We supply and look after mechanical attractions in hotel lobbies, small museums and shop windows. We build our own pieces, and our technicians repair them on site. We need a key-wound musical automaton: a monkey jester with a mandolin, perched on a chair that rocks and tips. While a well-known air plays, he strums, turns his head, nods, blinks and opens his mouth. Gestures must stay in step with the tune from one performance to the next.

It stands indoors on a small plinth, often far from a socket, so mains and batteries are ruled out. Visitors touch it. It must not creep across the plinth. A technician must be able to renew a worn part of the figure's drive without destroying the chair or the costume. Our staff carry 4 mm clock keys, which must fit.

| Need | Target or limit |
|---|---|
| Yearly volume | 40 |
| Height | at most 500 mm |
| Footing | within a plinth of 150 x 150 mm |
| Mass | at most 1.4 kg |
| One performance | 20 to 40 s, with the whole air |
| Performances per winding | at least 4 |
| Change of tempo within a performance | at most 10 % |
| Chair | rocks at least 3° to each side, leans back at least 8° |
| Head | turns through at least 60° |
| Winding | stands 1.5 N m from a hand that winds on against a full spring |
| Start and stop | by a fingertip, 4 N |
| Hand on the middle of the seat during the show | 100 N, no lasting bend |
| Hand that turns the head | 0.1 N m, no harm to the mechanism |
| Cost to make | about €2,500 |

The designer's answer:

**What has to be lifted**

The chair is the heavy axis. I estimate 1.6 kg in all, with the centre of mass 52 mm ahead of the rear feet's hinge line and about 108 mm above it. Leaning back starts against 1.6 × 9.81 × 0.052 = 0.82 N m. Toppling begins near atan(52/108), about 26°, so a lean of 10° is safe while nobody touches it. Each side rock is 4°.

**Where the machinery goes**

The plinth and the height limit leave one good place for a motor: under the seat. The chair is 126 mm square over its posts, with the seat at 132 mm and the top of the back at 244 mm. The figure sits on the top rail with his shoes on the seat, which brings the cap to 448 mm. A movement in the torso would raise the centre of mass and crowd out the neck and arm drives.

**A chair that must not walk**

The simple scheme is a foot pushed down through the floor onto the plinth. Placed near the front, 99 mm from the rear hinge line, it would need 99 × tan 10° = 17 mm of stroke. At 27 mm it needs 4.8 mm, but then it stands behind the centre of mass. It presses with 820/27 = 30 N, twice the chair's weight, and the rear feet would lift. Nothing would stop creep either.

So three 1 mm steel leaves lie under the case, hinged in turn along the left feet, the right feet and the rear feet. Each push foot opens one hinge. The hinges hold the rear feet down and tie the chair to the lowest leaf, and a keeper strap stops the leaves falling open when the chair is picked up. Leaning back, the chair has only 52 × cos 10° − 108 × sin 10° = 32 mm in hand, so 15.7 × 32/400 = 1.3 N at the head topples it. The lowest leaf must be fastened to the plinth. The keeper's screw catches the floor only 23 mm ahead of the rear hinge line, where a push at the head pulls 400/23 = 17 times as hard, so the keeper, its screw and the floor's fixing must all be made strong enough to hold the chair against a visitor's push. The posts' lower edges are rounded to 4 mm; a square rear edge would reach 0.6 mm below the plinth's surface at 10°. The front feet lift 122 × sin 10° = 21 mm, room for a visitor's finger; how hard they come down on it has still to be worked out, and the gap guarded if that could hurt.

**One spring for tune and gestures**

A bought music movement beside a separate motor would be quick to fit, but the two would drift apart. One going barrel drives everything. Barrel, camshaft and music cylinder each have 96 teeth, so one barrel turn is one performance. The cylinder carries 52 pins for a ten-tooth comb.

The bought mainspring, 18 × 0.38 × 1850 mm, should give 0.7 N m wound and 0.45 N m after five turns. At its weakest that is 0.45 × 2π = 2.8 J per performance. The needs are:

- Back tip: the foot moves 5.2 mm over 132° of cam, or about 2.25 mm per radian. At 30 N that takes 0.07 N m.
- Side rocks: 10 to 15 N at their feet, 0.05 to 0.06 N m.
- Strum: about 8 mN m over 0.35 rad, 80 times a performance, 0.22 J.
- Head turn: up to 18 mN m over 1.3 rad, 0.02 J.
- Nod, eyelids and jaw: about 15, 2 and 4 mN m over small angles.

With friction I expect 0.11 to 0.19 N m at the barrel. The chair's cams are timed so that one fall helps the next rise, which evens the load and the tempo.

The train steps up 8 × 7.5 × 22 = 1320 times to an air fly, about 2,600 rpm at 2 rpm of the barrel. The three-start worm has a 30° lead angle; tan 30° is 0.58, far above oiled friction, so its wheel drives it freely. The two pinion arbors have hardened C45 pivots, which run in reamed brass plates 1.5 mm thick. Pushing the start rod in puts a rubber buffer in the fly's way, and a leather washer holds the rod where it is left. A plain 5 mm knob would take finger and thumb to pull out, so the knob ends in a 12 mm rim. Even when it is pushed in, 12 mm stay free between rim and panel for a fingertip.

**Levers that meet a visitor's hand**

A hand pressing 100 N on the middle of the raised seat, 67 mm ahead of the rear hinge line, adds 100 × 67/27 = 248 N to the tip foot, about 280 N in all. The chair levers are therefore 8.5 mm deep in 1.5 mm spring steel. At the edge of the hub, 24.5 mm from the foot, stress is 280 × 24.5/18.1, about 380 MPa. The 5 mm rod that all levers share carries 580 N and sees 580 × 38 × 11.2/(49.2 × 12.3), about 410 MPa. Both are above the yield of normalised C45, about 340 MPa. So the chair levers, the tip's cam and the top leaf are of spring steel, cut and bent soft, then hardened and tempered to a yield of 1,200 MPa, and the rod is of 42CrMo4 hardened and tempered to 900 MPa.

The lever's nose presses the tip's cam hardest when the chair is about 4° back: 250 N on a width of 1.5 mm, with a combined radius of 2.8 mm, give √(250 × 115,000/(π × 1.5 × 2.8)), about 1,480 MPa. The hardened steel begins to yield at 1.67 × 1,200 = 2,000 MPa; brass would be marked.

**Getting motion up to a turning head**

Five 1 mm stainless pull rods rise in the 7 mm gap between the chair back's infill and its rear panel, to five cranks in the hips. Rods would have to bend where the neck turns, so from the cranks on I use braided cord, 0.3 mm thick. Three cords pass through the 4 mm bore of the neck tube, about 1.6 mm from its axis, so turning the head hardly changes their length. A fourth winds on the neck drum: 75° takes up 1.31 × 4.55 = 6 mm. The fifth works the strum through a shaft at the shoulder and a second cord to the elbow. Springs return the head, eyelids, jaw and forearm.

A long set screw in the drum swings between two faces of a maple stop, 78° apart. At rest, a forced head meets wood before it loads the cord. In mid-turn, a hand that forces it back towards rest still pulls on the cord, with 100/4.55 = 22 N.

**Processes for forty a year**

The cost aim rules out moulds and dies, which forty pieces a year can't repay, and also long hand modelling. Face, hands, legs and torso shells are printed in resin and painted, the last two with 1.2 mm walls. Plates, levers, leaves and most plywood pieces are laser-cut, which lets each outline follow its loads for no extra tooling. The camshaft's seven cams are milled in 2 mm brass, the tip's in spring steel before it is hardened, and broached to slide on a ground 5 mm square. Wheels and pinions are hobbed in modules 0.5 and 0.4. The chair is beech and plywood, glued with turned tenons. The costume is silk on buckram, blocked to shape. Where cloth must give, at the right forearm and neck, it is soft silk alone.

Mainspring, glass eyes, bells, gilt trimmings, screws and dowel pins are bought. There is no wiring: the mainspring does all the work, so the ban on mains and batteries is met.

**Putting it together and opening it again**

The chair is glued without floor or rear panel. The movement is built between its plates, screwed to the floor and slid in from behind; four screws hold the floor to its battens. The leaves follow, and a toe screw sets each push foot's length. Then come the body frame, pull rods, limbs, costume, mandolin, head and cap. Last, with the cams at rest, each pull rod is locked in its swivel, which sets its cord, and the rear panel goes on.

To renew a cord, the technician takes off the rear panel, unpicks the back of the tunic and the cap, and unscrews the back shell and the crown plate. For the elbow's cord the right sleeve is unpicked too.

**Check against the brief**

- Height: met, 448 mm upright and under 460 mm while rocking, against 500 mm.
- Footing: met, 126 × 126 mm on 150 × 150 mm. The need not to creep is missed until the lowest leaf can be fastened to the plinth. The leaf above covers it, so the screws' places, and the keeper's pull that they must bear, have still to be worked out.
- Mass: missed, about 1.6 kg estimated against 1.4 kg. Movement, levers and leaves make up half of it. Plates, pillars and music bed must change to aluminium, with brass bushes for the pivots; they weigh about 0.2 kg in brass, so that saves only some 0.13 kg, and the buyer must be asked about the other 0.07 kg.
- Performance length: to be tested; I estimate 26 s freshly wound and 35 s after five turns. The whole air is met: it fills 64 of the cylinder's 72 beats.
- Performances per winding: five planned, to be tested.
- Tempo: to be tested, 4 to 7 % estimated.
- Gestures in step with the tune: met, since toothed wheels tie cams and cylinder to one barrel.
- Chair motion: met by the cams, 4° each way for 3° asked and 10° back for 8°, with the leaves' expected sag of up to 0.45 mm added to the strokes.
- Head: met, 75° for 60° asked.
- Clock key: met for keys with a shank under 9 mm thick; the buyer must be asked whether his are. The winding square is 3.96 mm and lies 7.5 mm behind the panel's face.
- Winding at 1.5 N m: to be tested. The square sees 1500/(0.208 × 3.96³) = 116 MPa, more at its 1 mm cross hole.
- Start and stop at 4 N: the force is to be tested, since both depend on the leather's grip. A fingertip pushes the knob in to stop, and hooks behind its rim to pull it out and start.
- 100 N on the seat: missed as yet. By these sums the lever, the rod and the cam bear it, but the top leaf's own stress has still to be worked out: the leaf is pierced for the next foot only 6 mm from where the tip's foot presses. The right plate's rear foot, which passes most of the load to the floor, needs its sum too. At the seat's front edge the same hand would put about 490 N on the foot, 660 MPa on the lever and 710 MPa on the rod. Both bear that, but the cam's track may be marked, and there is no overload release: one, or a wider lever nose, must be designed.
- 0.1 N m on the head: to be tested. The stop is lightly loaded; the drum's grip on the tube, and the cord's drive in mid-turn, are the doubts.
- Renewing the figure's drive: met for the cords, by screws and stitches; missed for the hip cranks, whose rod is glued in. It must be held by a screw and come out through the opened back, for which the body frame has to be reworked. Missed too for the cams and levers, as the leaves, on glued pins, cover two of the floor's four screws; for the neck's and elbow's bushes, fixed in the frame; and for eyelids, lip and jaw, behind a glued face. Pins, bushes and face must be made removable.
- Cost: not costed. Parts and hours for forty a year have to be priced before release. Printed bodies, laser-cut sheet and the single motor serve it.

One more weak spot is the right sleeve. Its silk may take 1 to 2 of the 2.6 mN m that the arm's return spring has to spare, so I'll try that on the first figure.

**Open points**

The model that follows has none of these changes yet.

- Holding up its release: plinth fastening, keeper and floor fixing, finger gap, crank rod and the drive's other fixed parts, overload at the seat's edge, costing, and whatever the sums for the top leaf and the plate's foot ask for.
- Mass: holds it up too, until 1.4 kg is reached or the buyer has accepted more.

design.py (build123d, millimetres) builds the pieces and their assembly, and ends with product, the parts list, where each made piece names the folder of its shop programs. Its other words: bodies: what moves as one, the first standing still; joins: how the copies of a body hold; joints: a tree, each at 0 in the pose drawn; stops: copies that meet at the end of a range; couples: gears, screws, belts and cables; followers: pushed along until they touch; plucks: bent aside at the tip; springs: their two ends; cables: drawn only; order: each copy with the way it comes from, and how far; show: about six seconds of the product at work; teeth: the notes of a comb; slings: cloth or cord fast to two bodies; yearly: how many are made in a year; spec: the ratings, loads, sizes and flows of such a product; drives: what moves each axis; tools: tool points with their payload. Part 1 of 5:

FILE: design.py
"""Key-wound musical automaton: a monkey jester with a mandolin, perched on a chair that rocks and tips."""

import math
from functools import cache

from build123d import *


def polar(r, degrees, about=(0, 0)):
    return (about[0] + r * math.cos(math.radians(degrees)), about[1] + r * math.sin(math.radians(degrees)))


# ---- Fits, on the diameter: a turned pivot, a reamed hole on drawn stock, a glued pin, a free fit, a glued tenon, a press fit, and one on 2 mm (H7/s6)
PLAY, REAMED, GLUED, FREE, TENON_PLAY, PRESS, PIN_PRESS = 0.04, 0.03, 0.05, 0.1, 0.06, 0.03, 0.02

# ---- Chair
CHAIR, POST, FOOT_ROUND = 126, 14, 4
SPAN = CHAIR - 2 * POST  # between the posts
POST_AT = (CHAIR - POST) / 2
SEAT_Z, SEAT_T, SEAT_LIP, SEAT_ROUND = 132, 6, 3, 2
SEAT_SEAMS, SEAM_DEPTH = (-38, -10, 18), 0.5
BACK_Z = 244
RAIL_H, RAIL_T, RAIL_AT = 12, 6, 59
LOW_RAIL_Z, HIGH_RAIL_Z, MID_RAIL_Z, TOP_RAIL_Z = 32, SEAT_Z - SEAT_T - RAIL_H / 2, 172, BACK_Z - RAIL_H / 2
BACK_RAIL_Y = 53
TENON_D, TENON_L, SEAT_TENON_D, SEAT_TENON_L = 4, 5, 7, 3.5
PANEL_T, PANEL_Z = 3, 10
PANEL_AT = RAIL_AT - RAIL_T / 2  # outer face
REAR_Y, REAR_W = CHAIR / 2, 116  # the rear panel is screwed to the back of the posts
REAR_SCREW_X, REAR_SCREW_Z = 53.5, (24, 105, 222)
ROD_SLOT = (-16, 24)  # where the pull rods leave the top rail
HIP_SCREWS = ((-12, 53), (12, 53))
FLOOR_T, FLOOR_W = 4, SPAN - 0.4
FLOOR_TOP = PANEL_Z + FLOOR_T
BATTEN_W, BATTEN_H, HOUSING, FLOOR_SCREW_X, FLOOR_SCREW_Y = 12, 8, 1, 45.5, 34  # each batten is housed in a groove of its side panel
BATTEN_X = PANEL_AT - PANEL_T + HOUSING - BATTEN_W / 2
PILOT_D, WOOD_CLEAR_D = 1.4, 2.2  # for 2 mm wood screws
KEYHOLE_D = 9

# ---- Movement: x runs along the arbors, and a place is (y, z). All but the key and the start knob
M2_CLEAR, M3_CLEAR, WOOD_HEAD_D = 2.1, 3.4, 4
PLATE_T, PLATE_X, INNER_X = 1.5, 38.2, -12.5  # inside faces of the outer plates; left face of the inner plate
INNER_SPAN = PLATE_X - INNER_X - PLATE_T
STRUT_W, PILLAR_D, CHAMFER, TAPPED, SET_SCREW_Z = 7, 6, 0.3, 6.5, 2.5
SPIGOT_D, SPIGOT_L = 4, 1.2  # the ends of pillars, lever rod and click bush enter reamed holes, and so register the plates
STEADY_D, STEADY_L, STEADY_OUT = 2, 4, 1.4  # steady pins do the same for the worm bracket and the music bed
STEADY_SLOT = (2.6, STEADY_D + 0.05)  # the bracket's front pin, beside the mesh, places it; the rear one stands in a slot and only aims it
FEET_Y, FOOT_W, FOOT_L, FOOT_SCREW_X = (-36, 43), 8, 8.5, 32
SHORT_PILLARS, LONG_PILLARS = ((44, 26), (-2, 26), (20, 112)), ((-44, 26), (-46, 74))
MODULE, FINE_MODULE, BACKLASH, PINION_SHIFT = 0.5, 0.4, 0.05, 0.3  # the second wheel and all after it have the fine teeth
GREAT_TEETH, SECOND_TEETH, PINION_TEETH, WORM_WHEEL_TEETH, WORM_STARTS = 96, 90, 12, 66, 3
HALF_TOOTH = 180 / GREAT_TEETH
WORM_D, WORM_BACKLASH = 2.4, 0.14
LEAD_ANGLE = math.degrees(math.asin(WORM_STARTS * FINE_MODULE / WORM_D))  # 30: its wheel drives it up to a friction of 0.35; polished and oiled it has 0.12
WORM_LEAD = math.pi * WORM_D * math.tan(math.radians(LEAD_ANGLE))
WORM_WHEEL_D = WORM_WHEEL_TEETH * FINE_MODULE / math.cos(math.radians(LEAD_ANGLE))
BARREL = (22, 50)
CAMSHAFT = (BARREL[0] - GREAT_TEETH * MODULE, BARREL[1])
CYLINDER = (CAMSHAFT[0], CAMSHAFT[1] + GREAT_TEETH * MODULE)
SECOND = (BARREL[0], BARREL[1] + ((GREAT_TEETH + PINION_TEETH) / 2 + PINION_SHIFT) * MODULE)
THIRD_ANGLE = 158
THIRD = polar(((SECOND_TEETH + PINION_TEETH) / 2 + PINION_SHIFT) * FINE_MODULE, THIRD_ANGLE, SECOND)
WORM_X, WORM_Z = -24, THIRD[1] + (WORM_WHEEL_D + WORM_D) / 2
GREAT_X, GREAT_T, SECOND_X, SECOND_T, WORM_WHEEL_T = -18, 2, -15.5, 1.2, 2
GREAT_CROSSINGS, SECOND_CROSSINGS, WORM_CROSSINGS = (21, 7), (15, 5), (12.5, 4.5)  # radii of rim and hub
SECOND_PINION_D, THIRD_PINION_D = [(PINION_TEETH + 2 + 2 * PINION_SHIFT) * module for module in (MODULE, FINE_MODULE)]

# A turned piece is a list of steps (diameter, length) along its z
BARREL_X, BARREL_STEPS = -37.7, ((46.5, 19.2), ((GREAT_TEETH + 2) * MODULE, 2.5))
BARREL_BORES = ((44.6, 1.3), (44, 18.8), (5, 1.6))
LID_STEPS, LID_BORE = ((44.68, 1.3),), 7  # 0.08 tight in its seat
HOOK_X, HOOK_D = -27, 2
HOOK_STEPS = ((2.6, 0.43), (3.6, 0.3))  # neck and head
BARREL_HOOK_STEPS, ARBOR_HOOK_STEPS = ((HOOK_D - PLAY, 1.29), *HOOK_STEPS), ((HOOK_D + PIN_PRESS, 6), *HOOK_STEPS)
HOOK_FLAT = 30  # half the angle of the arbor's flat, which sinks its hook's head flush with the first coil
HOOK_SPARE, HOOK_PEENED = 0.57, (2.8, 0.3)  # the end that stands out of the barrel, and the head that it is riveted to
MAINSPRING_W, MAINSPRING_T, MAINSPRING_COILS = 18, 0.38, 22  # 1850 long: 0.7 N m wound, 0.45 after five of its 14 turns
SQUARE, SQUARE_X, SQUARE_L = 4, -48.5, 8.8  # the winding square takes a 4 mm clock key
BARREL_ARBOR_STEPS = ((6 - PLAY, 10.4), (7 - PLAY, 1.8), (9, 18.6), (5 - PLAY, 5.1), (4 - PLAY, 1.6))
HOOK_FLAT_Y = BARREL_ARBOR_STEPS[2][0] / 2 * math.cos(math.radians(HOOK_FLAT))
SECOND_STEPS = ((2 - PLAY, 1.6), (4.8, 19.1), (SECOND_PINION_D, 3.5), (4 + PRESS, 2.9), (3 - PLAY, 2.6), (2.5 + PRESS, 2))
THIRD_STEPS = ((2 - PLAY, 1.6), (3.3, 13.1), (3.5 + PRESS, 2), (4, 6.5), (THIRD_PINION_D, 3.2), (3.5, 0.7), (2 - PLAY, 1.6))
WORM_Y, WORM_ROOT, WORM_PIVOT, WORM_JOURNAL = -9, WORM_D - 2.5 * FINE_MODULE, 1.2, 2.5
WORM_STEPS = ((WORM_PIVOT - PLAY, 3.4), (WORM_D + 2 * FINE_MODULE, 14.1), (WORM_ROOT - 0.05, 3), (WORM_D + 2 * FINE_MODULE, 25.9), (WORM_JOURNAL - PLAY, 4.6), (2 + PIN_PRESS, 3))
BRACKET_W, BRACKET_H, BRACKET_BASE, BRACKET_LUGS, BRACKET_PINS = 6, 18, 3, (WORM_Y, 37.5), (-1, 29.5)  # both bearings of the worm are in one piece
WORM_BUSH_D, WORM_BUSH_Y = 4, 37.5
WORM_BUSH_STEPS = ((WORM_BUSH_D + PRESS, 3), (5, 0.8))
THRUST_TAPPED, THRUST_L = 4.2, 5  # the worm's tip runs on a hardened M2 screw with a lock nut, which sets its end shake
FLY_Y, FLY_R, FLY_W, FLY_T, FLY_STRIP, FLY_COLLET_STEPS, FLY_BORE = 42, 23, 13.5, 0.4, 5, ((4.5, 2.4),), 2
RATCHET_X, RATCHET_T, RATCHET_R, RATCHET_TEETH, RATCHET_PIN_X, RATCHET_PIN_D = -41.75, 2, (8, 10), 14, -42.3, 1
CLICK, CLICK_TAIL, CLICK_D, CLICK_HUB = (BARREL[0] + 24, BARREL[1] + 12), 9, 6, 10
CLICK_ANCHOR, CLICK_EYE_D, CLICK_TAIL_W = (BARREL[0], CLICK[1] + CLICK_TAIL), 1.5, 5.5
CLICK_BUSH_STEPS = ((CLICK_HUB, 1.5), (CLICK_D - PLAY, RATCHET_T + FREE), (SPIGOT_D - PLAY, SPIGOT_L))  # the click lies between its flange and the plate
CLICK_POST_STEPS, CLICK_SPRING_X = ((2 + PRESS, 3), (1, 0.8), (2 + PRESS, 1.5)), -41.6
KEY_X, KEY_STEPS, KEY_SQUARE, KEY_SOCKET = -43, ((8, 65),), 4.05, 6
BOW_WIRE, BOW_END_R, BOW_SIDE_R, BOW_SIDE_ANGLE = 3.5, 6, 17, 56
START, START_TRAVEL, START_D = (42, 91), 6, 2.5
START_X, START_KNOB_STEPS = -76, ((12, 2), (5, 6))  # a fingertip hooks behind the rim
START_BUSH_D, START_BUSH_STEPS, START_STOP_D, START_STOP_T = 4, ((5, 6), (4 - 0.05, PANEL_T)), 7, 3
START_STEPS = ((START_D, 24), (4, 1), (START_D, START_STOP_T), (4, 0.8))  # shank, the collar that keeps it in the case, the buffer's groove, head

# Cams, levers and push feet
SHAFT_SQUARE, SHAFT_PIVOT, SHAFT_L = 5, (4 - PLAY, 1.7), 76
SHAFT_HOLE, SHAFT_STOCK = SHAFT_SQUARE + REAMED, 5.5  # the square is ground to size from this stock, and slides into the broached holes
SLEEVE_D, SLEEVE_BORE, SLEEVE_L, CAM_GAP, CAM_T = 9, 7.2, 20, 4, 2
CAM_R, CAM_WINDOW_R, CAM_WINDOW_D, STRUM_CAM_R, STRUM_LOBES = 17, 9.8, 10, 12.5, 10
NOD_WINDOW_D = 8  # the nod cam's track dips over its windows
LEVERS, LEVER_T, LEVER_W, LEVER_ROD_D = (2, 69), 1.5, 4, 5
NOSE_R, STRUM_NOSE_R, CHAIR_NOSE_R, CHAIR_LEVER_W, CHAIR_KNEES = 2, 1.5, 5, 8.5, ((-12, 75), (22, 71.5))
LEVER_PITCH = CAM_T + CAM_GAP
LEVER_X = {name: -9 + k * LEVER_PITCH for k, name in enumerate(("strum", "rock right", "turn", "nod", "eyelid", "mouth", "tip", "rock left"))}
CHAIR_MOVES, FIGURE_MOVES = ("rock right", "tip", "rock left"), ("strum", "turn", "nod", "eyelid", "mouth")
CAM_MOVES = tuple(LEVER_X)[1:]
STRUM_KNEES = ((19, 59.5), (36, 60))
PUSH_Y, PUSH_D, PUSH_CAP_STEPS, PUSH_SPIGOT = 32, 4, ((5.7, 3),), (3 - GLUED, 3)
PUSH_TOP = LEVERS[1] - CHAIR_LEVER_W / 2
TOE_SCREW_L, TOE_HEAD, TOE_H = 8, 2, 5  # each foot ends in an M2 screw with a lock nut, which sets its length by 1.4 either way
GUIDE_Z, GUIDE_T, GUIDE_W, GUIDE_TAB = (22, 42), 2, 8, 5
ROD_D, ROD_EYE_D, EYE_BOSS, ROD_FOOT, ROD_SPARE, HOOK_W, HOOK_L, HOOK_R = 1, 1.2, 3.4, (58, 73), 7, 4, 3.5, 1.2
SWIVEL_D, SWIVEL_EYE, SWIVEL_HOLE_Z = 5, 8, 2  # a pull rod slides in its swivel until the set screw holds it: this sets its cord
SWIVEL_STEPS = ((SWIVEL_D - PLAY, 4.8), (6.5, 0.6))
LEVER_SPACER_STEPS = ((7, LEVER_PITCH - LEVER_T - 0.06),)

# Music: "Au clair de la lune", once in each cycle
CYLINDER_X, CYLINDER_STEPS, CYLINDER_BORE, CYLINDER_CAP_T = -8, ((22, 26),), 18, 2
MUSIC_PIN_D, MUSIC_PIN_L, MUSIC_PIN_R, BEATS = 0.8, 2.4, 12, 72  # the pins bottom in blind holes, and their tips are ground to one radius
COMB_HZ = (1319, 1175, 1175, 1047, 1047, 988, 880, 784, 659, 523)  # E6 down to C5; D6 and C6 twice, for repeated notes
PHRASE_A = ((0, 4), (1, 3), (2, 4), (3, 2), (4, 0), (6, 1), (8, 3), (9, 0), (10, 2), (11, 1), (12, 4), (0, 9), (12, 8))  # beat, tooth
PHRASE_B = ((0, 2), (1, 1), (2, 2), (3, 1), (4, 6), (6, 6), (8, 2), (9, 3), (10, 5), (11, 6), (12, 7), (0, 7), (8, 9))
AIR = [(16 * k + beat, tooth) for k, phrase in enumerate((PHRASE_A, PHRASE_A, PHRASE_B, PHRASE_A)) for beat, tooth in phrase]
COMB_T, TOOTH_PITCH, TOOTH_W, TOOTH_X = 0.5, 2, 1.2, -4
COMB_RISE, TOOTH_LIFT = 4, 0.75  # the comb lies above the cylinder's axis, so that a pin draws away from the tooth that it lifts
COMB_Z, PLUCK_ANGLE = CYLINDER[1] + COMB_RISE, math.degrees(math.asin((COMB_RISE + TOOTH_LIFT) / MUSIC_PIN_R))
TOOTH_TIP = polar(MUSIC_PIN_R, PLUCK_ANGLE, CYLINDER)[0]
TOOTH_L = [round(math.sqrt(826000 * COMB_T / hz), 1) for hz in COMB_HZ]  # a steel reed rings at 826000 t / L^2
BED_Z, BED_T, BED_BACK, COMB_SCREWS = COMB_Z - PLATE_T, 6, 24, ((0, 11), (11, 19))
BED_SCREWS, BED_PINS = [[(y, BED_Z - BED_T / 2) for y in ends] for ends in ((8, 20.5), (20.5, 10))]  # left and right

# Three leaves under the case are hinged on the lines through the chair's feet. The push feet open them, and they hold the rear feet down;
# the keeper, a strap of the lowest, stops them from falling open when the chair is picked up.
LEAF_T, LEAF_BAR, LEAF_Y, LEAF_NEST, LUG_W, LUG_R = 1, 7, (-20, 42), 1.2, 7, 2.6
HINGE_AT, HINGE_Z, HINGE_PIN_D = 59, 7, 2
TIP_LEAF_X, TIP_WINDOW, FOOT_HOLE_D = SPAN / 2 - 2.3, (-12, 45), 6  # the window's right and rear edges
KEEPER_X, KEEPER_Y, KEEPER_Z, KEEPER_W = 8, LEAF_Y[1] + 1.5 * LEAF_T, 20.5, 6
LEAF_SAG = {"rock left": 0, "rock right": 0.45, "tip": 0.4}  # what the leaves give under the weight; the cams make it up
PUSH_FLOOR = {"rock left": LEAF_T, "rock right": 2 * LEAF_T, "tip": 3 * LEAF_T}

# ---- What the cams do. Ranges in degrees; a chart lists (cam angle, share of the range)
# The chair rocks right, sways over its rear feet to the left, and leans back. Each fall pays for the next rise, at an even slope,
# so that the motor's load and the tempo stay even; the quick recovery comes after the last note. A foot's share includes what the others lift it.
ROCK, TIP, TURN, NOD, BLINK, GAPE, STRUM, EASE = 4, 10, 75, 15, 50, 20, 20, 5
CHARTS = {
    "turn": ((4, 0), (44, 0.6), (108, 0.6), (138, 1), (150, 1), (180, 0.6), (240, 0.6), (310, 0)),
    "nod": ((0, 0), (18, -0.7), (42, -0.7), (64, 0.3), (86, -0.7), (120, -0.7), (142, 0.3), (164, -0.7), (196, -0.7), (220, 0.3), (244, -0.7), (338, -0.7), (358, 0)),
    "eyelid": ((44, 0), (70, 1), (96, 0), (150, 0), (176, 1), (202, 0), (300, 0), (326, 1), (352, 0)),
    "mouth": ((8, 0), (22, 1), (36, 0), (85, 0), (99, 1), (113, 0), (178, 0), (192, 1), (206, 0), (220, 1), (234, 0), (248, 1), (262, 0), (322, 0), (336, 1), (350, 0)),
    "rock right": ((6, 0), (88, 1), (94, 1), (132, 0.47), (152, 0)),
    "rock left": ((90, 0), (132, 0.15), (186, 1), (190, 1), (218, 0.58), (306, 0)),
    "tip": ((84, 0), (132, 0.44), (178, 0), (310, 1), (316, 1), (354, 0)),
    "strum": tuple((180 * (k - 0.5) / STRUM_LOBES, k % 2 - 0.5) for k in range(2 * STRUM_LOBES + 2)),
}

# ---- Figure. A sculpted body is a list of rows: x, z, half width, depth in front, depth behind, slant of the section.
FIGURE_Y = 19  # the plane of the side seams and of the neck
CLOTH_T, SHELL_T, PASTE = 1, 1.2, 0.1
SILK_T = 0.25  # soft silk without buckram, where the costume has to give
HIP_Z, NECK_Z, ARMHOLE_X = BACK_Z, 364, 37
TORSO = dict(full=2.6, folds=(0.45, 3, 1.2), rows=(
    (0, 238, 35, 20, 48, 0), (0, 247, 36, 22, 50, 0), (0, 261, 35, 23, 50, 0), (0, 273, 31, 22, 42, 0), (0, 285, 29, 22, 31, 0),
    (0, 298, 32, 26, 27, 0), (0, 315, 37, 30, 27, 0), (0, 332, 41, 30, 27, 0), (0, 345, 42, 23, 25, 0), (0, 353, 39, 15.5, 21, 0),
    (0, 359.5, 28, 13.5, 18, 0), (0, 365, 17, 13, 16, 0), (0, 373, 15, 13.5, 15, 0)))
COLLAR_HALF, COLLAR_T, NECK_BAND_H = 21, 0.8, 7
NECK_BAND = dict(full=2.2, folds=(0.2, 3, 0.5), grid=(12, 32), rows=((0, 361, 20.5, 13, 17, 0), (0, 364, 18.3, 13, 16.3, 0), (0, 368, 14.3, 13, 14.5, 0), (0, 374, 13.5, 13.5, 14, 0)))
COLLAR_BELLS, COLLAR_BELL_LEAN = ((-20, -21.3, 347), (0, -29.6, 338), (20, -21.3, 347)), 75
SLEEVE_Y = 12
RIGHT_ELBOW_Z, LEFT_ELBOW_Z = 304, 296
RIGHT_SLEEVE = dict(full=2.3, folds=(0.9, 2.5, 1), rows=(
    (-50, 297, 10, 11, 11, 0), (-49.5, 303, 12, 13, 13, 0), (-48, 310, 14, 18, 16, 0), (-45, 324, 16, 21, 19, 0), (-42, 338, 15, 19, 19, 0),
    (-38, 350, 13, 14, 16, 0), (-34, 357, 8, 9, 11, 0), (-30, 361, 4, 4, 5, 0)))
LEFT_SLEEVE = dict(full=2.2, folds=(1.3, 2.5, -2.2), rows=(
    (31, 338, 18, 14, 17, 90), (38, 338, 20, 16, 19, 87), (52, 333, 23, 19, 20, 68), (64, 321, 24, 21, 20, 46), (70, 309, 24, 19, 18, 26),
    (71, 301, 18, 14, 14, 9), (71, 296, 11.5, 8.5, 8.5, 0), (71, 292, 8, 7, 7, 0)))
RIGHT_ELBOW, RIGHT_HEADING, RIGHT_REACH, RIGHT_DROP = (-49.5, SLEEVE_Y), -57, 56, 25
RIGHT_FOREARM = dict(full=2, folds=(0.9, 2, 4), grid=(44, 32), rows=(
    (0, 4, 11, 11, 11, 0), (0, -2, 12, 12, 12, 4), (0.5, -7, 12.5, 11, 11, 20), (2, -11, 14, 13.5, 13.5, 35), (6, -15, 14, 11, 11, 53),
    (11, -18, 15.5, 13, 13, 70), (17, -20, 13, 9.5, 9.5, 80), (23, -21, 14, 11.5, 11.5, 86), (29, -22, 10.5, 8, 8, 88), (35, -22.5, 11, 9.5, 9.5, 90),
    (41, -23, 8, 7, 7, 90), (46, -24, 8.5, 8, 8, 90), (51, -25, 6.3, 6.3, 6.3, 90), (61, -25, 6.3, 6.3, 6.3, 90)))
LEFT_ELBOW, LEFT_HEADING, LEFT_REACH, LEFT_DROP = (71, SLEEVE_Y), -76, 19, 10
LEFT_FOREARM = dict(full=2, folds=(0.6, 2, 3), rows=(
    (0, 4, 8, 11, 11, 0), (0, 0, 7.6, 11, 11, 3), (1.3, -5, 7.2, 11, 11, 30), (5, -8.7, 7, 10, 10, 60), (10, -10, 7, 8.5, 8.5, 87), (15, -10, 7, 7, 7, 90), (24, -10, 7, 7, 7, 90)))
HEM_W, HEM_L, HEM_R = 38, 54, 36
# Each point of the hem: the way it faces, the height of its seam, how far it flares, how far the seam stands off the tunic
HEM_POINTS = ((-36, 268, 19, -0.3), (30, 268, 19, -0.3), (-93, 262, 29, 0.1), (93, 262, 25, 0.1), (180, 252, 10, 0.1))  # the one behind
BELL_D, POMPON_D = 7, 10
# Gilt ornaments: x, z, width, height
CHEST_ORNAMENT, BELLY_ORNAMENT = (17, 328, 27, 30), (13, 297, 17, 26)
RIGHT_SLEEVE_ORNAMENT, LEFT_SLEEVE_ORNAMENT, HEM_ORNAMENT = (-48, 324, 16, 34), (58, 334, 22, 22), (0, -13, 22, 16)
ORNAMENT_T, BRAID_W = 0.8, 1.3

HIP_AT, LEG_SPLAY, ANKLE_Z, ANKLE_REACH = (16, 17), 24, 145, 27
LEG = dict(full=2, folds=(0.25, 2, 5), rows=(
    (27, 140, 10, 10, 10, 0), (27, 150, 10, 10, 10, 0), (25, 168, 11, 10.5, 10.5, 0), (23, 186, 12, 11, 11, 0), (22, 201, 12.5, 12, 12, 0),
    (15, 218, 15, 13, 13, 0), (5, 236, 16, 14, 14, 0), (-2, 250, 16, 14, 14, 0)))
SHOE = dict(full=2.3, rows=(
    (-12, 5, 3, 3, 3, 90), (-10, 6, 8, 7, 7, 90), (-3, 7, 11, 11, 11, 90), (6, 6, 11, 11, 11, 90), (16, 3, 8, 11, 11, 90),
    (27, 2, 6, 8, 8, 90), (35, 3, 4, 4, 4, 90), (39, 4, 2, 2, 2, 90)))
SHOE_TURN, POMPON_AT = (-68, -76), (31, 11.5)

# ---- Head, about the nod pin, facing -y
NOD_Z, HEAD_TURNED = 378, -45
HEAD = dict(full=2.5, rows=(
    (0, -13, 6, 6, 6, 0), (0, -9, 10, 10, 10, 0), (0, -4, 13, 13, 13, 0), (0, 1, 15, 16, 15, 0), (0, 7, 19, 20, 19, 0), (0, 13, 22, 22, 22, 0),
    (0, 21, 24, 23, 24, 0), (0, 29, 24, 24, 25, 0), (0, 37, 23, 23, 24, 0), (0, 45, 21, 20, 21, 0), (0, 52, 17, 16, 17, 0)))
# Brows, eye hollows, bridge of the nose, cheeks: x, z, width, height, how far they stand out
FEATURES = ((8, 28, 7, 2.5, 2.4), (8, 21, 5, 4, -1), (0, 15, 3.5, 6, 3), (14, 12, 5, 4, 1.5), (0, 34, 14, 1.5, -0.6))
HEAD_SEAM_Y, HEAD_LOW_Z, HEAD_T = -6, -8, 1.4
BRIM_AT, CAP_TILT = (0, 0, 37), -16
MUZZLE, MUZZLE_R = (-22, 4), 13.8
NOSE = dict(full=2.2, rows=((0, 8, 3, 2, 2, 0), (0, 10, 5.5, 4, 4, 0), (0, 13, 5, 4, 4, 0), (0, 17, 2.5, 1, 4, 0), (0, 19, 1, 1, 2, 0)))
NOSE_Y = -31
EAR_AT, EAR_R, EAR_FLARE = (26, 4, 20), (5.5, 8.5), 38
WHISKER_Y = -11
WHISKER_TOP, WHISKER_TRIM = 33, (-10, 16)  # where the trimmed rear edge meets the top, and the head's middle plane
WHISKER = dict(full=2, folds=(0.7, 1, 9), rows=(
    (13, -9, 2, 3, 3, -30), (15, -5.5, 5, 12, 6, -30), (18, 1, 7, 14, 9, -22), (21, 9, 6, 10, 10, -12), (22, 19, 4, 5, 9, 0), (21, 29, 4, 4, 9, 5), (19, 37, 2, 2, 4, 10)))
BEARD = dict(full=2, folds=(0.7, 4, 0.3), rows=((0, -13, 2, 1.5, 1.5, 0), (0, -11.5, 7, 3.5, 3, 0), (0, -8, 12, 5, 6, 0), (0, -4.5, 13, 4, 7, 0), (0, -1, 9, 2, 4, 0)))
BEARD_Y = -30
CROWN_H = 34
CROWN = dict(full=2.4, folds=(0.5, 2, 0), rows=(
    (0, -4, 26, 27, 27, 0), (0, 3, 24, 26, 26, 0), (0, 13, 19, 22, 22, 0), (0, 23, 14, 15, 15, 0), (0, 29, 8, 8, 8, 0), (0, 33, 3, 3, 3, 0), (0, 36, 2, 2, 2, 0)))
HORN_AT, HORN_LEAN = (19.2, 13), 26.6
LEFT_HORN = dict(full=2, folds=(0.7, 2, 1.5), shut=True, rows=(
    (-4, -1, 10, 8, 8, 90), (3, -4, 12, 9, 9, 82), (12, -13, 13, 10, 10, 60), (20, -27, 11, 9, 9, 40), (24, -40, 8, 7, 7, 8),
    (19, -52, 5, 4.5, 4.5, -26), (11, -61, 2.5, 2.5, 2.5, -40)))
RIGHT_HORN = dict(full=2, folds=(0.7, 2, 1.5), shut=True, rows=(
    (-4, 1, 11, 8, 8, 90), (3, 0, 12, 9, 9, 86), (13, -5, 11, 9, 9, 65), (20, -14, 9, 8, 8, 40), (22, -23, 6, 6, 6, 8),
    (19, -31, 4, 4, 4, -22), (15, -37, 2.5, 2.5, 2.5, -32)))

# ---- Mandolin: x along the strings from the tail, z out of the sound board
MANDOLIN_AT, MANDOLIN_RISE, MANDOLIN_ROLL = (-5, -30, 247), 36, 10
BODY_R, BODY_L, BOWL_DEPTH, BOARD_T = 26, 63, 13, 1.5
FRET_W, NUT_X, FRET_T, FRET_Z = 10, 122, 7, 2
PEGHEAD_L, PEGHEAD_W, PEGHEAD_TURN = 30, 14, -36
SOUND_HOLES = ((40, 5, 6), (17, -11, 8))  # x, y, diameter
BRIDGE_X, BRIDGE = 12, (3, 14, 2.5)
STRING_Y = (-3, -1, 1, 3)
PEG_X, PEG_D = (9, 14, 19, 24), 2
FINGER_R, WRIST_R, ARM_WIRE_D, ARM_SHAFT_D, ARM_BEND_R = 2.1, 5.9, 3, 2, 6

BOWL_BACK_R, BOWL_ROOM = 54, (29, 21, FRET_T - FRET_Z - BOARD_T)  # x, radius and depth of the hollow
NECK_LAP_X, NECK_HEEL_X = 47, 50  # the finger board laps onto the sound board; the heel is housed in the bowl
PEG_STEPS = ((3.5, 3), (PEG_D - 0.05, FRET_T + 1.2))
RIGHT_PALM = dict(full=2.3, rows=((-2, 0, 4, 4, 4, 90), (4, 0, 4.5, 6, 6, 90), (11, 0, 3.8, 9, 9, 90), (18, 0, 3, 9.5, 9.5, 90), (21, 0, 1.5, 8, 8, 90)))
RIGHT_FINGERS = ((16, -6.6, -8, 17, 50), (16, -2.2, -3, 21, 47), (16, 2.2, 2, 23, 44), (16, 6.6, 7, 22, 45), (7, 5, 38, 14, 22))  # x, y, spread, length, curl
LEFT_PALM = dict(full=2.3, rows=((-8, 0, 3, 3, 3, 90), (-3, 0, 6, 5, 5, 90), (6, 0, 6, 6, 6, 90), (15, 0, 4.5, 5, 5, 90), (20, 0, 2, 3, 3, 90)))
LEFT_FINGERS = (98, 103, 108, 113)

# ---- Inside the torso, as (y, z)
BOARD, CHEEK_X, CHEEK_T, CHEEK_Y, TAB_W = 4, 20, 3, (7.5, 31.5), 10
NECK_BOARD_Z, SHOULDER_BOARD_Z = 322, 347
CRANKS, CRANK_ROD_D, ROD_HEAD, CRANK_EYES = (12, 257), 3, (58, 261), (16, 29)
CRANK_X = {name: LEVER_X[name] - HOOK_W for name in FIGURE_MOVES}
CRANK_EYE = {"strum": 1, "turn": 1, "nod": 0, "eyelid": 1, "mouth": 1}
CRANK_SPACER_D, CRANK_SPACERS = 5, {"Crank spacer": 4.4, "Wide crank spacer": 10.4, "First crank spacer": 6.1, "Last crank spacer": 2.1}
ARM_ROOT, SHOULDER_BAR, ARM_SOCKET = (8.5, 332), 8, 20  # both arm wires are set in one bar, which is mortised through the cheeks
SHOULDER, SHOULDER_ARM, SHOULDER_END_X = (SLEEVE_Y, 341), 12, -48  # a shaft with two cranks hands the strum on from the torso into the sleeve
SHOULDER_HUB_STEPS, ARM_COLLAR_STEPS = ((7, 6.05), (4, LEVER_T)), ((7, 5),)
ELBOW_AT, ELBOW_BUSH_STEPS, ELBOW_SOCKET_R = (-49.5, 10, 290), ((9, 7),), 2.8  # the forearm swings here, parallel to the sound board
ELBOW_CORD_X, ELBOW_SPRING_X, ARM_SPRING_X, ELBOW_BEND_Z, FOREARM_BEND_X = -7, 5.5, -40, 8.5, 35
SHOULDER_SWING = 2 * math.degrees(math.asin(-ELBOW_CORD_X * math.sin(math.radians(STRUM / 2)) / SHOULDER_ARM))
STRUM_WAY, STRUM_WAY_D = (CRANK_X["strum"], 28), 6  # the strum cord's hole in the neck board and the neck stop
NECK_D, NECK_BORE, NECK_MOUTH, NECK_FOOT_Z, NECK_TOP = 6, 4, 5, 313, 8
NECK_BUSH_STEPS, NECK_BUSH_FLOAT = ((8 - 0.05, BOARD), (10, 1)), 0.4  # the upper bush is slid down the tube into a wide hole, and sets in line
NECK_STOP_T, NECK_STOP_Y, NECK_SWING, STOP_SCREW_L = 8, (15.5, 39.5), 78, 8  # the drum's long set screw swings between two faces of the neck stop
DRUM_Z, DRUM_R, DRUM_EYE, DRUM_EYE_ANGLE = 313.3, 4.4, 0.8, -35
STOP_KEY_WAY, STOP_KEY_WAY_D = (0, NECK_STOP_Y[1], DRUM_Z + SET_SCREW_Z - NECK_BOARD_Z + NECK_STOP_T), 2.2  # lets the set screw and its key through the rim
DRUM_STEPS = ((12, 4.5), (2 * DRUM_R, 1.5), (12, 2.5))
NECK_COLLAR_STEPS, TURN_ARM_ANGLE, TURN_ARM_R = ((10, 6),), 70, 9
TURN_ANCHOR, TURN_EAR_W = (24.5, 36.5), 5  # the turn spring's post stands on an ear of the neck board, behind the cheek
SPRING_POST_STEPS, POST_NECK_Z = ((1.5, 10.1), (0.8, 0.8), (1.5, 1.1)), 10.5
CORD_D, CORD_Z = 0.3, DRUM_Z + 5.25
TURN_GUIDE = (10.5, CORD_Z - 1.15)
SHELL_SCREW_X, SHELL_SCREW_Z, SHELL_BOSS_D, SHELL_FLANGE = 27.5, 312, 7, 3  # two 2.2 mm screws for plastics hold the back on
STAY_BLOCK_AT, STAY_BLOCK = (15.5, 272), (12, 8)  # mortised through the cheeks; it holds the wire that carries the mandolin
STAY_AT, STAY_L, STAY_BOSS_D = (7, 21, STAY_BLOCK_AT[1]), 43, 7

# ---- Inside the head, as (y, z) about the nod pin
PIVOT_D = 1.5
PIVOTS = {"Eye wire": 30, "Lip wire": 27, "Jaw wire": 29, "Nod pin": 28, "Guide wire": 44, "Anchor wire": 36}
EYES, EYE_X, EYE_R, SOCKET_R = (-19, 21), 8, 4, 5.2
LID_OPEN, LID_SPAN, LID_ARM, LID_TAIL = 28, 95, 5, 45
MOUTH_Z, LIP_WINDOW_Z, LIP_R, LIP_ARM_X = 0, 5.5, 12.1, 8.6
TEETH_R, TEETH_X, JAW_TRAY = 10.4, 7.4, 2.2
JAW, JAW_HUB, JAW_ARM_X, JAW_ROOM_Y = (-11, 5), 7.4, 5.2, -8
JAW_CORD, JAW_SPRING, LIP_DRIVE = (-6, 5), (-11, 11.5), (-15, 6.2)
LIP_BAR_D, LIP_FORK = 1.6, 1.9
CORD_GUIDE, SPRING_ANCHOR, NOD_SPRING = (-2, 15), (13, 12), (7.5, -4.5)
PLUG, PLUG_BORE = (18, 13, 5), PIVOT_D - 0.05  # the nod pin is only pressed in: pushed out, it frees the head
NOD_PIN_WAY_D = 2  # the plug carries the pin; the skull only lets it pass
PATE_SCREWS, PATE_BOSS = ((-19, 6), (19, 6)), (6, 8)  # with the cap untacked, the pate comes off and lays cords and springs open

# ---- Coil springs: wire, outside diameter, active coils, free length as a share of the fitted one
SPRINGS = {"Push spring": (0.4, 5.4, 10, 1.35), "Click spring": (0.3, 3, 40, 0.75), "Turn spring": (0.4, 4.6, 27, 0.83),
           "Arm spring": (0.4, 3.5, 68, 0.76), "Nod spring": (0.3, 2.5, 26, 0.74), "Eyelid spring": (0.25, 2.5, 76, 0.78), "Jaw spring": (0.25, 2.5, 50, 0.73)}
TURN_SPRING_TENSION = 0.5  # newtons: it is wound close, with this initial tension

# ---- Places of the figure's parts
BODY = Pos(0, FIGURE_Y, 0)
SLEEVES = Pos(0, SLEEVE_Y, 0)
ON_HEAD = Pos(0, FIGURE_Y, NOD_Z) * Rot(0, 0, HEAD_TURNED)
BRIM = Pos(BRIM_AT) * Rot(CAP_TILT, 0, 0)
RIGHT_ARM = Pos(*RIGHT_ELBOW, RIGHT_ELBOW_Z) * Rot(0, 0, RIGHT_HEADING)
LEFT_ARM = Pos(*LEFT_ELBOW, LEFT_ELBOW_Z) * Rot(0, 0, LEFT_HEADING)
RIGHT_WRIST = RIGHT_ARM * Pos(RIGHT_REACH, 0, -RIGHT_DROP)
LEFT_WRIST = LEFT_ARM * Pos(LEFT_REACH, 0, -LEFT_DROP)
MANDOLIN = Pos(MANDOLIN_AT) * Rot(90 - MANDOLIN_ROLL, 0, 0) * Rot(0, 0, MANDOLIN_RISE)
RIGHT_PALM_AT = Pos(2, 0, 0) * Rot(0, 0, -RIGHT_HEADING) * Rot(90 - MANDOLIN_ROLL, 0, 0) * Rot(0, 0, -26)
ELBOW = Pos(ELBOW_AT) * Rot(90 - MANDOLIN_ROLL, 0, 0)
LEFT_PALM_AT = Pos(97, -9.5, -7.5)
STAY = Plane(STAY_AT, z_dir=(*polar(1, LEFT_HEADING), 0)).location  # parallel to the left wrist: the mandolin slides onto both wires

# ==== Shared construction
LOW = (Align.CENTER, Align.CENTER, Align.MIN)


def block(x0, x1, y0, y1, z0, z1):
    return Solid.make_box(x1 - x0, y1 - y0, z1 - z0, Plane((x0, y0, z0)))


def rod(d, start, way, length):
    return Solid.make_cylinder(d / 2, length, Plane(start, z_dir=way))


def cross_rod(d, at, x0, x1):
    """A round along x through the point (y, z)."""
    return rod(d, (x0, *at), (1, 0, 0), x1 - x0)


def drilled(d, start, way, depth):
    """A blind hole that ends in the drill's point."""
    tip = Plane(Vector(start) + Vector(way) * depth, z_dir=way)
    return rod(d, start, way, depth).fuse(Solid.make_cone(d / 2, 0, 0.3 * d, tip))


def across(x, at=(0, 0)):
    """The place of a piece whose z runs along the arbors; its x and y are the product's y and z."""
    return Plane((x, *at), x_dir=(0, 1, 0), z_dir=(1, 0, 0)).location


def toward(start, way):
    return Plane(start, z_dir=way).location


def between_rows(rows, count):
    """Rows at even steps on a smooth curve through the given ones."""
    steps = [math.dist(a[:4], b[:4]) for a, b in zip(rows, rows[1:])]
    rates = [[(v - u) / h for u, v in zip(a, b)] for a, b, h in zip(rows, rows[1:], steps)]
    slopes = [rates[0], *([2 * p * q / (p + q) if p * q > 0 else 0 for p, q in zip(a, b)] for a, b in zip(rates, rates[1:])), rates[-1]]
    for i in range(count):
        s, k = i * sum(steps) / (count - 1), 0
        while k < len(steps) - 1 and s > steps[k]:
            s, k = s - steps[k], k + 1
        t, h = s / steps[k], steps[k]
        yield [(1 + 2 * t) * (1 - t) ** 2 * a + t * (1 - t) ** 2 * h * p + t * t * (3 - 2 * t) * b + t * t * (t - 1) * h * q
               for a, b, p, q in zip(rows[k], rows[k + 1], slopes[k], slopes[k + 1])]


@cache
def hull(inset=0, *, rows, full=2, folds=(0, 0, 0), features=(), shut=False, grid=(22, 32)):
    """A smooth body lofted through rows, or the body that lies inset under its skin. full: 2 is an ellipse, more is squarer;
    folds: their depth, their number across and their slant; features stand out of its front; shut: its last end has a wall."""
    (count, around), (depth, number, slant) = grid, folds
    rows = list(between_rows(rows, count))
    unit = [polar(1, 118 + 360 * k / around) for k in range(around)]
    unit = [(c / (size := (abs(c) ** full + abs(s) ** full) ** (1 / full)), s / size) for c, s in unit]
    ways = [Vector(polar(1, row[5])[0], 0, polar(1, row[5])[1]) for row in rows]
    rings = [[Vector(x, s * (back if s > 0 else front), z) + way * half * c for c, s in unit] for (x, z, half, front, back, _), way in zip(rows, ways)]
    sections = []
    for i, (ring, way) in enumerate(zip(rings, ways)):
        t, normal, least, points = i / (count - 1), way.cross(Vector(0, 1, 0)), min(rows[i][2:5]), []
        for k, (p, (c, s)) in enumerate(zip(ring, unit)):
            out = (ring[(k + 1) % around] - ring[k - 1]).cross(normal).normalized()
            along = rings[min(i + 1, count - 1)][k] - rings[max(i - 1, 0)][k]
            steep = min(math.hypot(1, along.dot(out) / along.dot(normal)), 2.4)
            wave = depth * min(1, least / 12) ** 2 * math.sin(math.pi * (number * c + 2 * slant * t) + 1.5 * math.sin(7 * t + 2 * c))
            relief = sum(h * math.exp(-((abs(p.X) - u) / w) ** 2 - ((p.Z - v) / tall) ** 2) for u, v, w, tall, h in features)
            p += Vector(0, s * abs(s) * wave + min(s, 0) * relief, 0) - out * min(inset * steep, 0.6 * least)
            points.append(p - normal * math.copysign(inset, along.dot(normal)) if shut and i == count - 1 else p)
        half = around // 2
        sections.append(Wire([Edge.make_spline(part, parameters=list(range(half + 1))) for part in (points[:half + 1], points[half:] + points[:1])]))
    return Solid.make_loft(sections)


def panel(body, room, inset=0, thickness=CLOTH_T):
    """A panel of cloth: the skin of a body, as far as it lies in room."""
    with BuildPart() as cloth:
        add(hull(inset, **body))
        add(room, mode=Mode.INTERSECT)
        add(hull(inset + thickness, **body), mode=Mode.SUBTRACT)
    return cloth.part


def half_room(side, x0, x1, z0, z1):
    """What lies in front of (-1) or behind (1) the seam."""
    return block(x0, x1, *sorted((0, 90 * side)), z0, z1)


def strut(a, b, width):
    """A bar with round ends from one point of a sketch to another."""
    with BuildSketch(mode=Mode.PRIVATE) as bar:
        SlotCenterPoint(((a[0] + b[0]) / 2, (a[1] + b[1]) / 2), b, width)
    return bar.sketch


def offset_of(point, origin):
    return (point[0] - origin[0], point[1] - origin[1])


def bearing_of(point, origin=(0, 0)):
    return math.degrees(math.atan2(point[1] - origin[1], point[0] - origin[0]))


def length_of(steps):
    return sum(length for _, length in steps)


def contour(steps, chamfer=0.0):
    """The (radius, z) corners of a turned outside or bore."""
    points, z = [], 0
    for d, length in steps:
        points += [(d / 2, z), (d / 2, z + length)]
        z += length
    if chamfer:
        (first, _), (last, _) = points[0], points[-1]
        points = [(first - chamfer, 0), (first, chamfer), *points[1:-1], (last, z - chamfer), (last - chamfer, z)]
    return points


def turned(steps, bores=0):
    """A piece from the lathe, with lead-in chamfers; bores is one diameter or a list of steps."""
    bores = bores if isinstance(bores, tuple) else ((bores, length_of(steps)),)
    with BuildPart(mode=Mode.PRIVATE) as piece:
        with BuildSketch(Plane.XZ):
            Polygon(*contour(steps, CHAMFER), *contour(bores)[::-1], align=None)
        revolve(axis=Axis.Z)
    return piece.part


def flat(outline, thickness, holes=()):
    """A piece of sheet; holes are (place, diameter)."""
    with BuildPart(mode=Mode.PRIVATE) as piece:
        with BuildSketch():
            add(outline)
            for at, d in holes:
                with Locations(at):
                    Circle(d / 2, mode=Mode.SUBTRACT)
        extrude(amount=thickness)
    return piece.part


def flange(start, end, outline, t, way=1):
    """A square bend of radius t along start to end, leading off to its right, up (1) or down (-1); outline is the flange beyond it."""
    along = (Vector(end) - Vector(start)).normalized()
    root = Plane((*start, t / 2), x_dir=along, z_dir=(0, 0, 1)).location
    with BuildPart(mode=Mode.PRIVATE) as bent:
        with BuildSketch(Plane.YZ):
            with Locations((0, way * 1.5 * t)):
                Circle(2 * t)
                Circle(t, mode=Mode.SUBTRACT)
                Rectangle(2 * t, 2 * t, align=(Align.MAX, Align.MAX if way > 0 else Align.MIN), mode=Mode.INTERSECT)
        extrude(amount=math.dist(start, end))
        with BuildSketch(Plane((0, -1.5 * t, way * 1.5 * t), x_dir=(1, 0, 0), z_dir=(0, -way, 0))):
            add(outline)
        extrude(amount=t / 2, both=True)
    return bent.part.moved(root)


def wire_form(points, d, radius):
    """Round wire through points, bent to one radius."""
    with BuildPart(mode=Mode.PRIVATE) as wire:
        path, corners = [], [Vector(p) for p in points]
        here = corners[0]
        for a, b, c in zip(corners, corners[1:], corners[2:]):
            come, go = (b - a).normalized(), (c - b).normalized()
            lead = radius * math.tan(math.radians(come.get_angle(go)) / 2)
            path += [Edge.make_line(here, b - come * lead), Edge.make_tangent_arc(b - come * lead, come, here := b + go * lead)]
        with BuildSketch(Plane(corners[0], z_dir=corners[1] - corners[0])):
            Circle(d / 2)
        sweep(path=Wire([*path, Edge.make_line(here, corners[-1])]))
    return wire.part


# ==== Chair
def post_blank(height):
    with BuildPart() as post:
        Box(POST, POST, height, align=LOW)
        fillet(post.edges().group_by(Axis.Z)[0], FOOT_ROUND)
    return post.part


def post_holes(side, rear):
    """Mortises as (start, way, diameter, depth); side is -1 for the post on the key's side."""
    inward, offset = (-side, 0, 0), RAIL_AT - POST_AT
    end = 1 if rear else -1
    holes = [((side * offset, -end * POST / 2, z), (0, end, 0), TENON_D, TENON_L + 0.5) for z in (LOW_RAIL_Z, HIGH_RAIL_Z)]
    y, heights = (BACK_RAIL_Y - POST_AT, (MID_RAIL_Z, TOP_RAIL_Z)) if rear else (-offset, (LOW_RAIL_Z, HIGH_RAIL_Z))
    holes += [((-side * POST / 2, y, z), (side, 0, 0), TENON_D, TENON_L + 0.5) for z in heights]
    if rear:
        holes.append(((side * POST / 2, HINGE_AT - POST_AT, HINGE_Z), inward, HINGE_PIN_D, POST))
        holes += [((side * (REAR_SCREW_X - POST_AT), REAR_Y - POST_AT, z), (0, -1, 0), PILOT_D, 8) for z in REAR_SCREW_Z]
    return holes


def front_post(side):
    with BuildPart() as post:
        add(post_blank(SEAT_Z - SEAT_T))
        with BuildSketch(Plane.XY.offset(SEAT_Z - SEAT_T)):
            Circle((SEAT_TENON_D - TENON_PLAY) / 2)
        extrude(amount=SEAT_TENON_L)
        add([rod(d, *hole, depth) for *hole, d, depth in post_holes(side, False)], mode=Mode.SUBTRACT)
    return post.part


def rear_post(side):
    with BuildPart() as post:
        add(post_blank(BACK_Z))
        add([rod(d, *hole, depth) for *hole, d, depth in post_holes(side, True)], mode=Mode.SUBTRACT)
    return post.part


def make_front_post_left():
    return front_post(-1)


def make_front_post_right():
    return front_post(1)


def make_rear_post_left():
    return rear_post(-1)


def make_rear_post_right():
    return rear_post(1)


def make_rail():
    with BuildPart() as rail:
        Box(SPAN, RAIL_T, RAIL_H)
        Cylinder((TENON_D - TENON_PLAY) / 2, SPAN + 2 * TENON_L, rotation=(0, 90, 0))
    return rail.part


def make_top_rail():
    with BuildPart() as rail:
        add(make_rail())
        with BuildSketch(Plane.XY.offset(-RAIL_H / 2)):
            Rectangle(SPAN, REAR_Y - BACK_RAIL_Y, align=(Align.CENTER, Align.MIN))
            with Locations((sum(ROD_SLOT) / 2, RAIL_T / 2)):
                RectangleRounded(ROD_SLOT[1] - ROD_SLOT[0], 12, 3, align=(Align.CENTER, Align.MIN), mode=Mode.SUBTRACT)
        extrude(amount=RAIL_H)
        add([rod(PILOT_D, (x, y - BACK_RAIL_Y, RAIL_H / 2), (0, 0, -1), 9) for x, y in HIP_SCREWS], mode=Mode.SUBTRACT)
    return rail.part


def make_seat():
    half, inner = CHAIR / 2 + SEAT_LIP, SPAN / 2
    with BuildPart() as seat:
        with BuildSketch() as plan:
            with Locations((0, (inner - half) / 2)):
                Rectangle(2 * half, half + inner)
            fillet(plan.vertices().group_by(Axis.Y)[0], 3)
        extrude(amount=SEAT_T)
        fillet([e for e in seat.edges().filter_by(Plane.XY) if e.center().Y < inner - 1], SEAT_ROUND)
        with BuildSketch():  # the tongue under the chair back leaves the rods' way open behind it
            with Locations((0, inner)):
                Rectangle(SPAN - 4, PANEL_AT - inner, align=(Align.CENTER, Align.MIN))
        extrude(amount=SEAT_T)
        with BuildSketch(Plane.YZ):  # seams of the seat's boards
            with Locations(*[(y, SEAT_T) for y in SEAT_SEAMS]):
                RegularPolygon(SEAM_DEPTH, 4)
        extrude(amount=half, both=True, mode=Mode.SUBTRACT)
        with BuildSketch():
            with Locations((-POST_AT, -POST_AT), (POST_AT, -POST_AT)):
                Circle(SEAT_TENON_D / 2)
        extrude(amount=SEAT_TENON_L + 0.3, mode=Mode.SUBTRACT)
    return seat.part


def board(width, height, holes=()):
    """A panel standing on its x axis; holes are (x, y, diameter)."""
    with BuildPart() as plain:
        with BuildSketch():
            Rectangle(width, height, align=(Align.CENTER, Align.MIN))
            for x, y, d in holes:
                with Locations((x, y)):
                    Circle(d / 2, mode=Mode.SUBTRACT)
        extrude(amount=PANEL_T)
    return plain.part


def make_case_panel():
    return board(SPAN, SEAT_Z - SEAT_T - PANEL_Z)


def housed(plain, z):
    """A side panel with the groove for its batten, which begins at z."""
    with BuildPart() as side:
        add(plain)
        add(block(-SPAN, SPAN, FLOOR_T, FLOOR_T + BATTEN_H + TENON_PLAY, z, z + HOUSING), mode=Mode.SUBTRACT)
    return side.part


def make_side_panel():
    return housed(make_case_panel(), 0)


def make_key_panel():
    return housed(board(SPAN, SEAT_Z - SEAT_T - PANEL_Z, [(y, z - PANEL_Z, d) for (y, z), d in ((BARREL, KEYHOLE_D), (START, START_BUSH_D))]), PANEL_T - HOUSING)


def make_lower_infill():
    return board(SPAN, MID_RAIL_Z - RAIL_H / 2 - SEAT_Z)


def make_upper_infill():
    return board(SPAN, TOP_RAIL_Z - MID_RAIL_Z - RAIL_H)


def make_rear_panel():
    with BuildPart() as rear:
        with BuildSketch() as outline:
            with Locations((0, PANEL_Z)):
                Rectangle(REAR_W, BACK_Z - PANEL_Z - 0.2, align=(Align.CENTER, Align.MIN))
            fillet(outline.vertices().group_by(Axis.Y)[0], 4)
        extrude(amount=PANEL_T)
        with Locations(*[(side * REAR_SCREW_X, z, PANEL_T) for side in (-1, 1) for z in REAR_SCREW_Z]):
            CounterSinkHole(WOOD_CLEAR_D / 2, WOOD_HEAD_D / 2, counter_sink_angle=90)
    return rear.part


def make_batten():
    with BuildPart() as batten:
        Box(BATTEN_W, SPAN, BATTEN_H, align=LOW)
        with Locations(*[(BATTEN_X - FLOOR_SCREW_X, side * FLOOR_SCREW_Y) for side in (-1, 1)]):
            Hole(PILOT_D / 2)
    return batten.part

def make_floor():
    with BuildPart() as floor:
        with BuildSketch():
            with Locations((0, PANEL_T - PANEL_AT + 0.2)):
                Rectangle(FLOOR_W, REAR_Y + PANEL_AT - PANEL_T - 0.4, align=(Align.CENTER, Align.MIN))
        extrude(amount=FLOOR_T)
        with Locations(Plane.XY.rotated((180, 0, 0))):
            with GridLocations(2 * FLOOR_SCREW_X, 2 * FLOOR_SCREW_Y, 2, 2):
                CounterSinkHole(WOOD_CLEAR_D / 2, WOOD_HEAD_D / 2, counter_sink_angle=90)
        with Locations(*[(side * FOOT_SCREW_X, y) for side in (-1, 1) for y in FEET_Y]):
            Hole(M3_CLEAR / 2)
        with Locations(*[(LEVER_X[name], PUSH_Y) for name in CHAIR_MOVES]):
            Hole(PUSH_D / 2 + 0.25)
        with BuildSketch():
            with Locations((KEEPER_X, KEEPER_Y - 0.5)):
                RectangleRounded(KEEPER_W + 3, 6, 1)
        extrude(amount=FLOOR_T, mode=Mode.SUBTRACT)
    return floor.part


# ==== Tipping leaves
def lug(outer):
    """A hinge lug beyond its bend; its eye stands over the outer end (0 or LUG_W) of its root."""
    def outline(level):
        rise = HINGE_Z - (level + 2) * LEAF_T
        with BuildSketch(mode=Mode.PRIVATE) as ear:
            inner = LUG_W - outer
            Polygon((inner, 0), (outer, 0), (outer, rise + LUG_R - 0.1), (inner, rise), align=None)
            with Locations((outer, rise)):
                Circle(LUG_R)
        return ear.sketch
    return outline


def leaf_edges(level):
    return LEAF_Y[0] + level * LEAF_NEST, LEAF_Y[1] - level * LEAF_NEST


def leaf_lugs(level):
    """The hinge lugs (start, end, outline) of the sole (0), the rock leaf (1) or the tip leaf (2)."""
    (front, back), lugs = leaf_edges(level), []
    for side in ((-1,), (-1, 1), (1,))[level]:
        x0, x1 = sorted((side * HINGE_AT, side * (HINGE_AT - LUG_W)))
        lugs += [((x0, front), (x1, front), lug(LUG_W * (side > 0))(level)), ((x1, back), (x0, back), lug(LUG_W * (side < 0))(level))]
    if level == 2:
        for side in (-1, 1):
            ends = [(side * TIP_LEAF_X, HINGE_AT - LUG_W), (side * TIP_LEAF_X, HINGE_AT)][::side]
            lugs.append((*ends, lug(LUG_W * (side > 0))(level)))
    return lugs


def keeper():
    with BuildSketch(mode=Mode.PRIVATE) as strap:
        Rectangle(KEEPER_W, KEEPER_Z - 2 * LEAF_T + KEEPER_W / 2, align=(Align.MIN, Align.MIN))
        fillet(strap.vertices().group_by(Axis.Y)[-1], 2)
    return (KEEPER_X + KEEPER_W / 2, LEAF_Y[1]), (KEEPER_X - KEEPER_W / 2, LEAF_Y[1]), strap.sketch


def leaf_plan(level):
    """A leaf's outline and flanges. The sole only lies on the table and is a frame; the two above it are bent by the load and are plates."""
    front, back = leaf_edges(level)
    left, right = ((-HINGE_AT, 40), (-HINGE_AT, HINGE_AT), (-TIP_LEAF_X, HINGE_AT))[level]
    with BuildSketch(mode=Mode.PRIVATE) as plan:
        with Locations(((left + right) / 2, (front + back) / 2)):
            Rectangle(right - left, back - front)
            if level == 0:
                RectangleRounded(right - left - 2 * LEAF_BAR, back - front - 2 * 4.5, 3, mode=Mode.SUBTRACT)
        if level == 0:
            add(strut((LEVER_X["rock left"], PUSH_Y - 1), (LEVER_X["rock left"], back - 4.2), 8))
        if level == 2:
            with Locations((0, HINGE_AT)):
                Rectangle(2 * TIP_LEAF_X, HINGE_AT - front, align=(Align.CENTER, Align.MAX))
            with Locations(TIP_WINDOW):
                RectangleRounded(TIP_WINDOW[0] - left - LEAF_BAR, TIP_WINDOW[1] - front - LEAF_BAR, 3, align=(Align.MAX, Align.MAX), mode=Mode.SUBTRACT)
            with Locations((KEEPER_X, KEEPER_Y)):
                RectangleRounded(KEEPER_W + 3, 4, 1, mode=Mode.SUBTRACT)
        for move in CHAIR_MOVES:
            if PUSH_FLOOR[move] <= level * LEAF_T:
                with Locations((LEVER_X[move], PUSH_Y)):
                    Circle(FOOT_HOLE_D / 2, mode=Mode.SUBTRACT)
    return plan.sketch, [*leaf_lugs(level), *([keeper()] if level == 0 else [])]


def leaf_eyes(level):
    """Each eye as (start, way, diameter): a hinge's pin is fast in the lower leaf of a pair, and the upper turns on it."""
    height, eyes = HINGE_Z - level * LEAF_T, []
    for start, end, _ in leaf_lugs(level):
        along = (Vector(end) - Vector(start)).normalized()
        inward, eye = Vector(-along.Y, along.X), max(start, end, key=lambda p: abs(p[0]) + abs(p[1]))
        tight = abs(eye[0]) == HINGE_AT and eye[0] == (-HINGE_AT, HINGE_AT, 0)[level]
        eyes.append((Vector(*eye, height) - inward * 2 * LEAF_T, inward, HINGE_PIN_D + (GLUED if tight else FREE)))
    return eyes if level else [*eyes, (Vector(KEEPER_X, KEEPER_Y + LEAF_T / 2, KEEPER_Z), Vector(0, -1), M2_CLEAR)]


def leaf(level):
    outline, flanges = leaf_plan(level)
    with BuildPart() as piece:
        add(flat(outline, LEAF_T))
        add([flange(*each, LEAF_T) for each in flanges])
        add([rod(d, start, way, LEAF_T) for start, way, d in leaf_eyes(level)], mode=Mode.SUBTRACT)
    return piece.part


def make_sole():
    return leaf(0)


def make_rock_leaf():
    return leaf(1)


def make_tip_leaf():
    return leaf(2)


def straight_wire(d, length):
    with BuildPart() as wire:
        Cylinder(d / 2, length)
    return wire.part


def make_leaf_pin():
    return straight_wire(HINGE_PIN_D, LEAF_Y[1] - LEAF_Y[0] + 6)


# ==== Frame of the movement
def pierced_plate(paths, slots=False, feet=False):
    """A clock plate: struts along paths."""
    with BuildSketch(mode=Mode.PRIVATE) as plate:
        for path in paths:
            add([strut(a, b, STRUT_W) for a, b in zip(path, path[1:])])
        for at in (BARREL, CAMSHAFT, CYLINDER, CLICK):
            if any(at in path for path in paths):
                with Locations(at):
                    Circle(6)
        if feet:
            with Locations(*[(y, FLOOR_TOP + 2 * PLATE_T) for y in FEET_Y]):
                Rectangle(FOOT_W, 9, align=(Align.CENTER, Align.MIN))
        if slots:
            with Locations(*[(PUSH_Y, z + GUIDE_T / 2) for z in GUIDE_Z]):
                RectangleRounded(GUIDE_W + 1, 8, 3)
                Rectangle(GUIDE_TAB + 0.1, GUIDE_T + 0.1, mode=Mode.SUBTRACT)
    return plate.sketch


def plate_feet():
    with BuildSketch(mode=Mode.PRIVATE) as foot:
        Rectangle(FOOT_W, FOOT_L, align=(Align.MIN, Align.MIN))
        fillet(foot.vertices().group_by(Axis.Y)[-1], 2)
    return [((y - FOOT_W / 2, FLOOR_TOP + 2 * PLATE_T), (y + FOOT_W / 2, FLOOR_TOP + 2 * PLATE_T), foot.sketch) for y in FEET_Y]


def left_plate_outline():
    rear, low, top = SHORT_PILLARS
    front_lug, rear_lug = on_worm(BRACKET_LUGS)
    return pierced_plate([(LONG_PILLARS[0], low, rear, CLICK, BARREL, SECOND, THIRD, front_lug, CYLINDER, LONG_PILLARS[1], CAMSHAFT, LONG_PILLARS[0]),
                          (CAMSHAFT, BARREL, low), (front_lug, rear_lug, SECOND), (top, (top[0], WORM_Z))], feet=True)


def on_worm(places):
    return [(y, WORM_Z) for y in places]
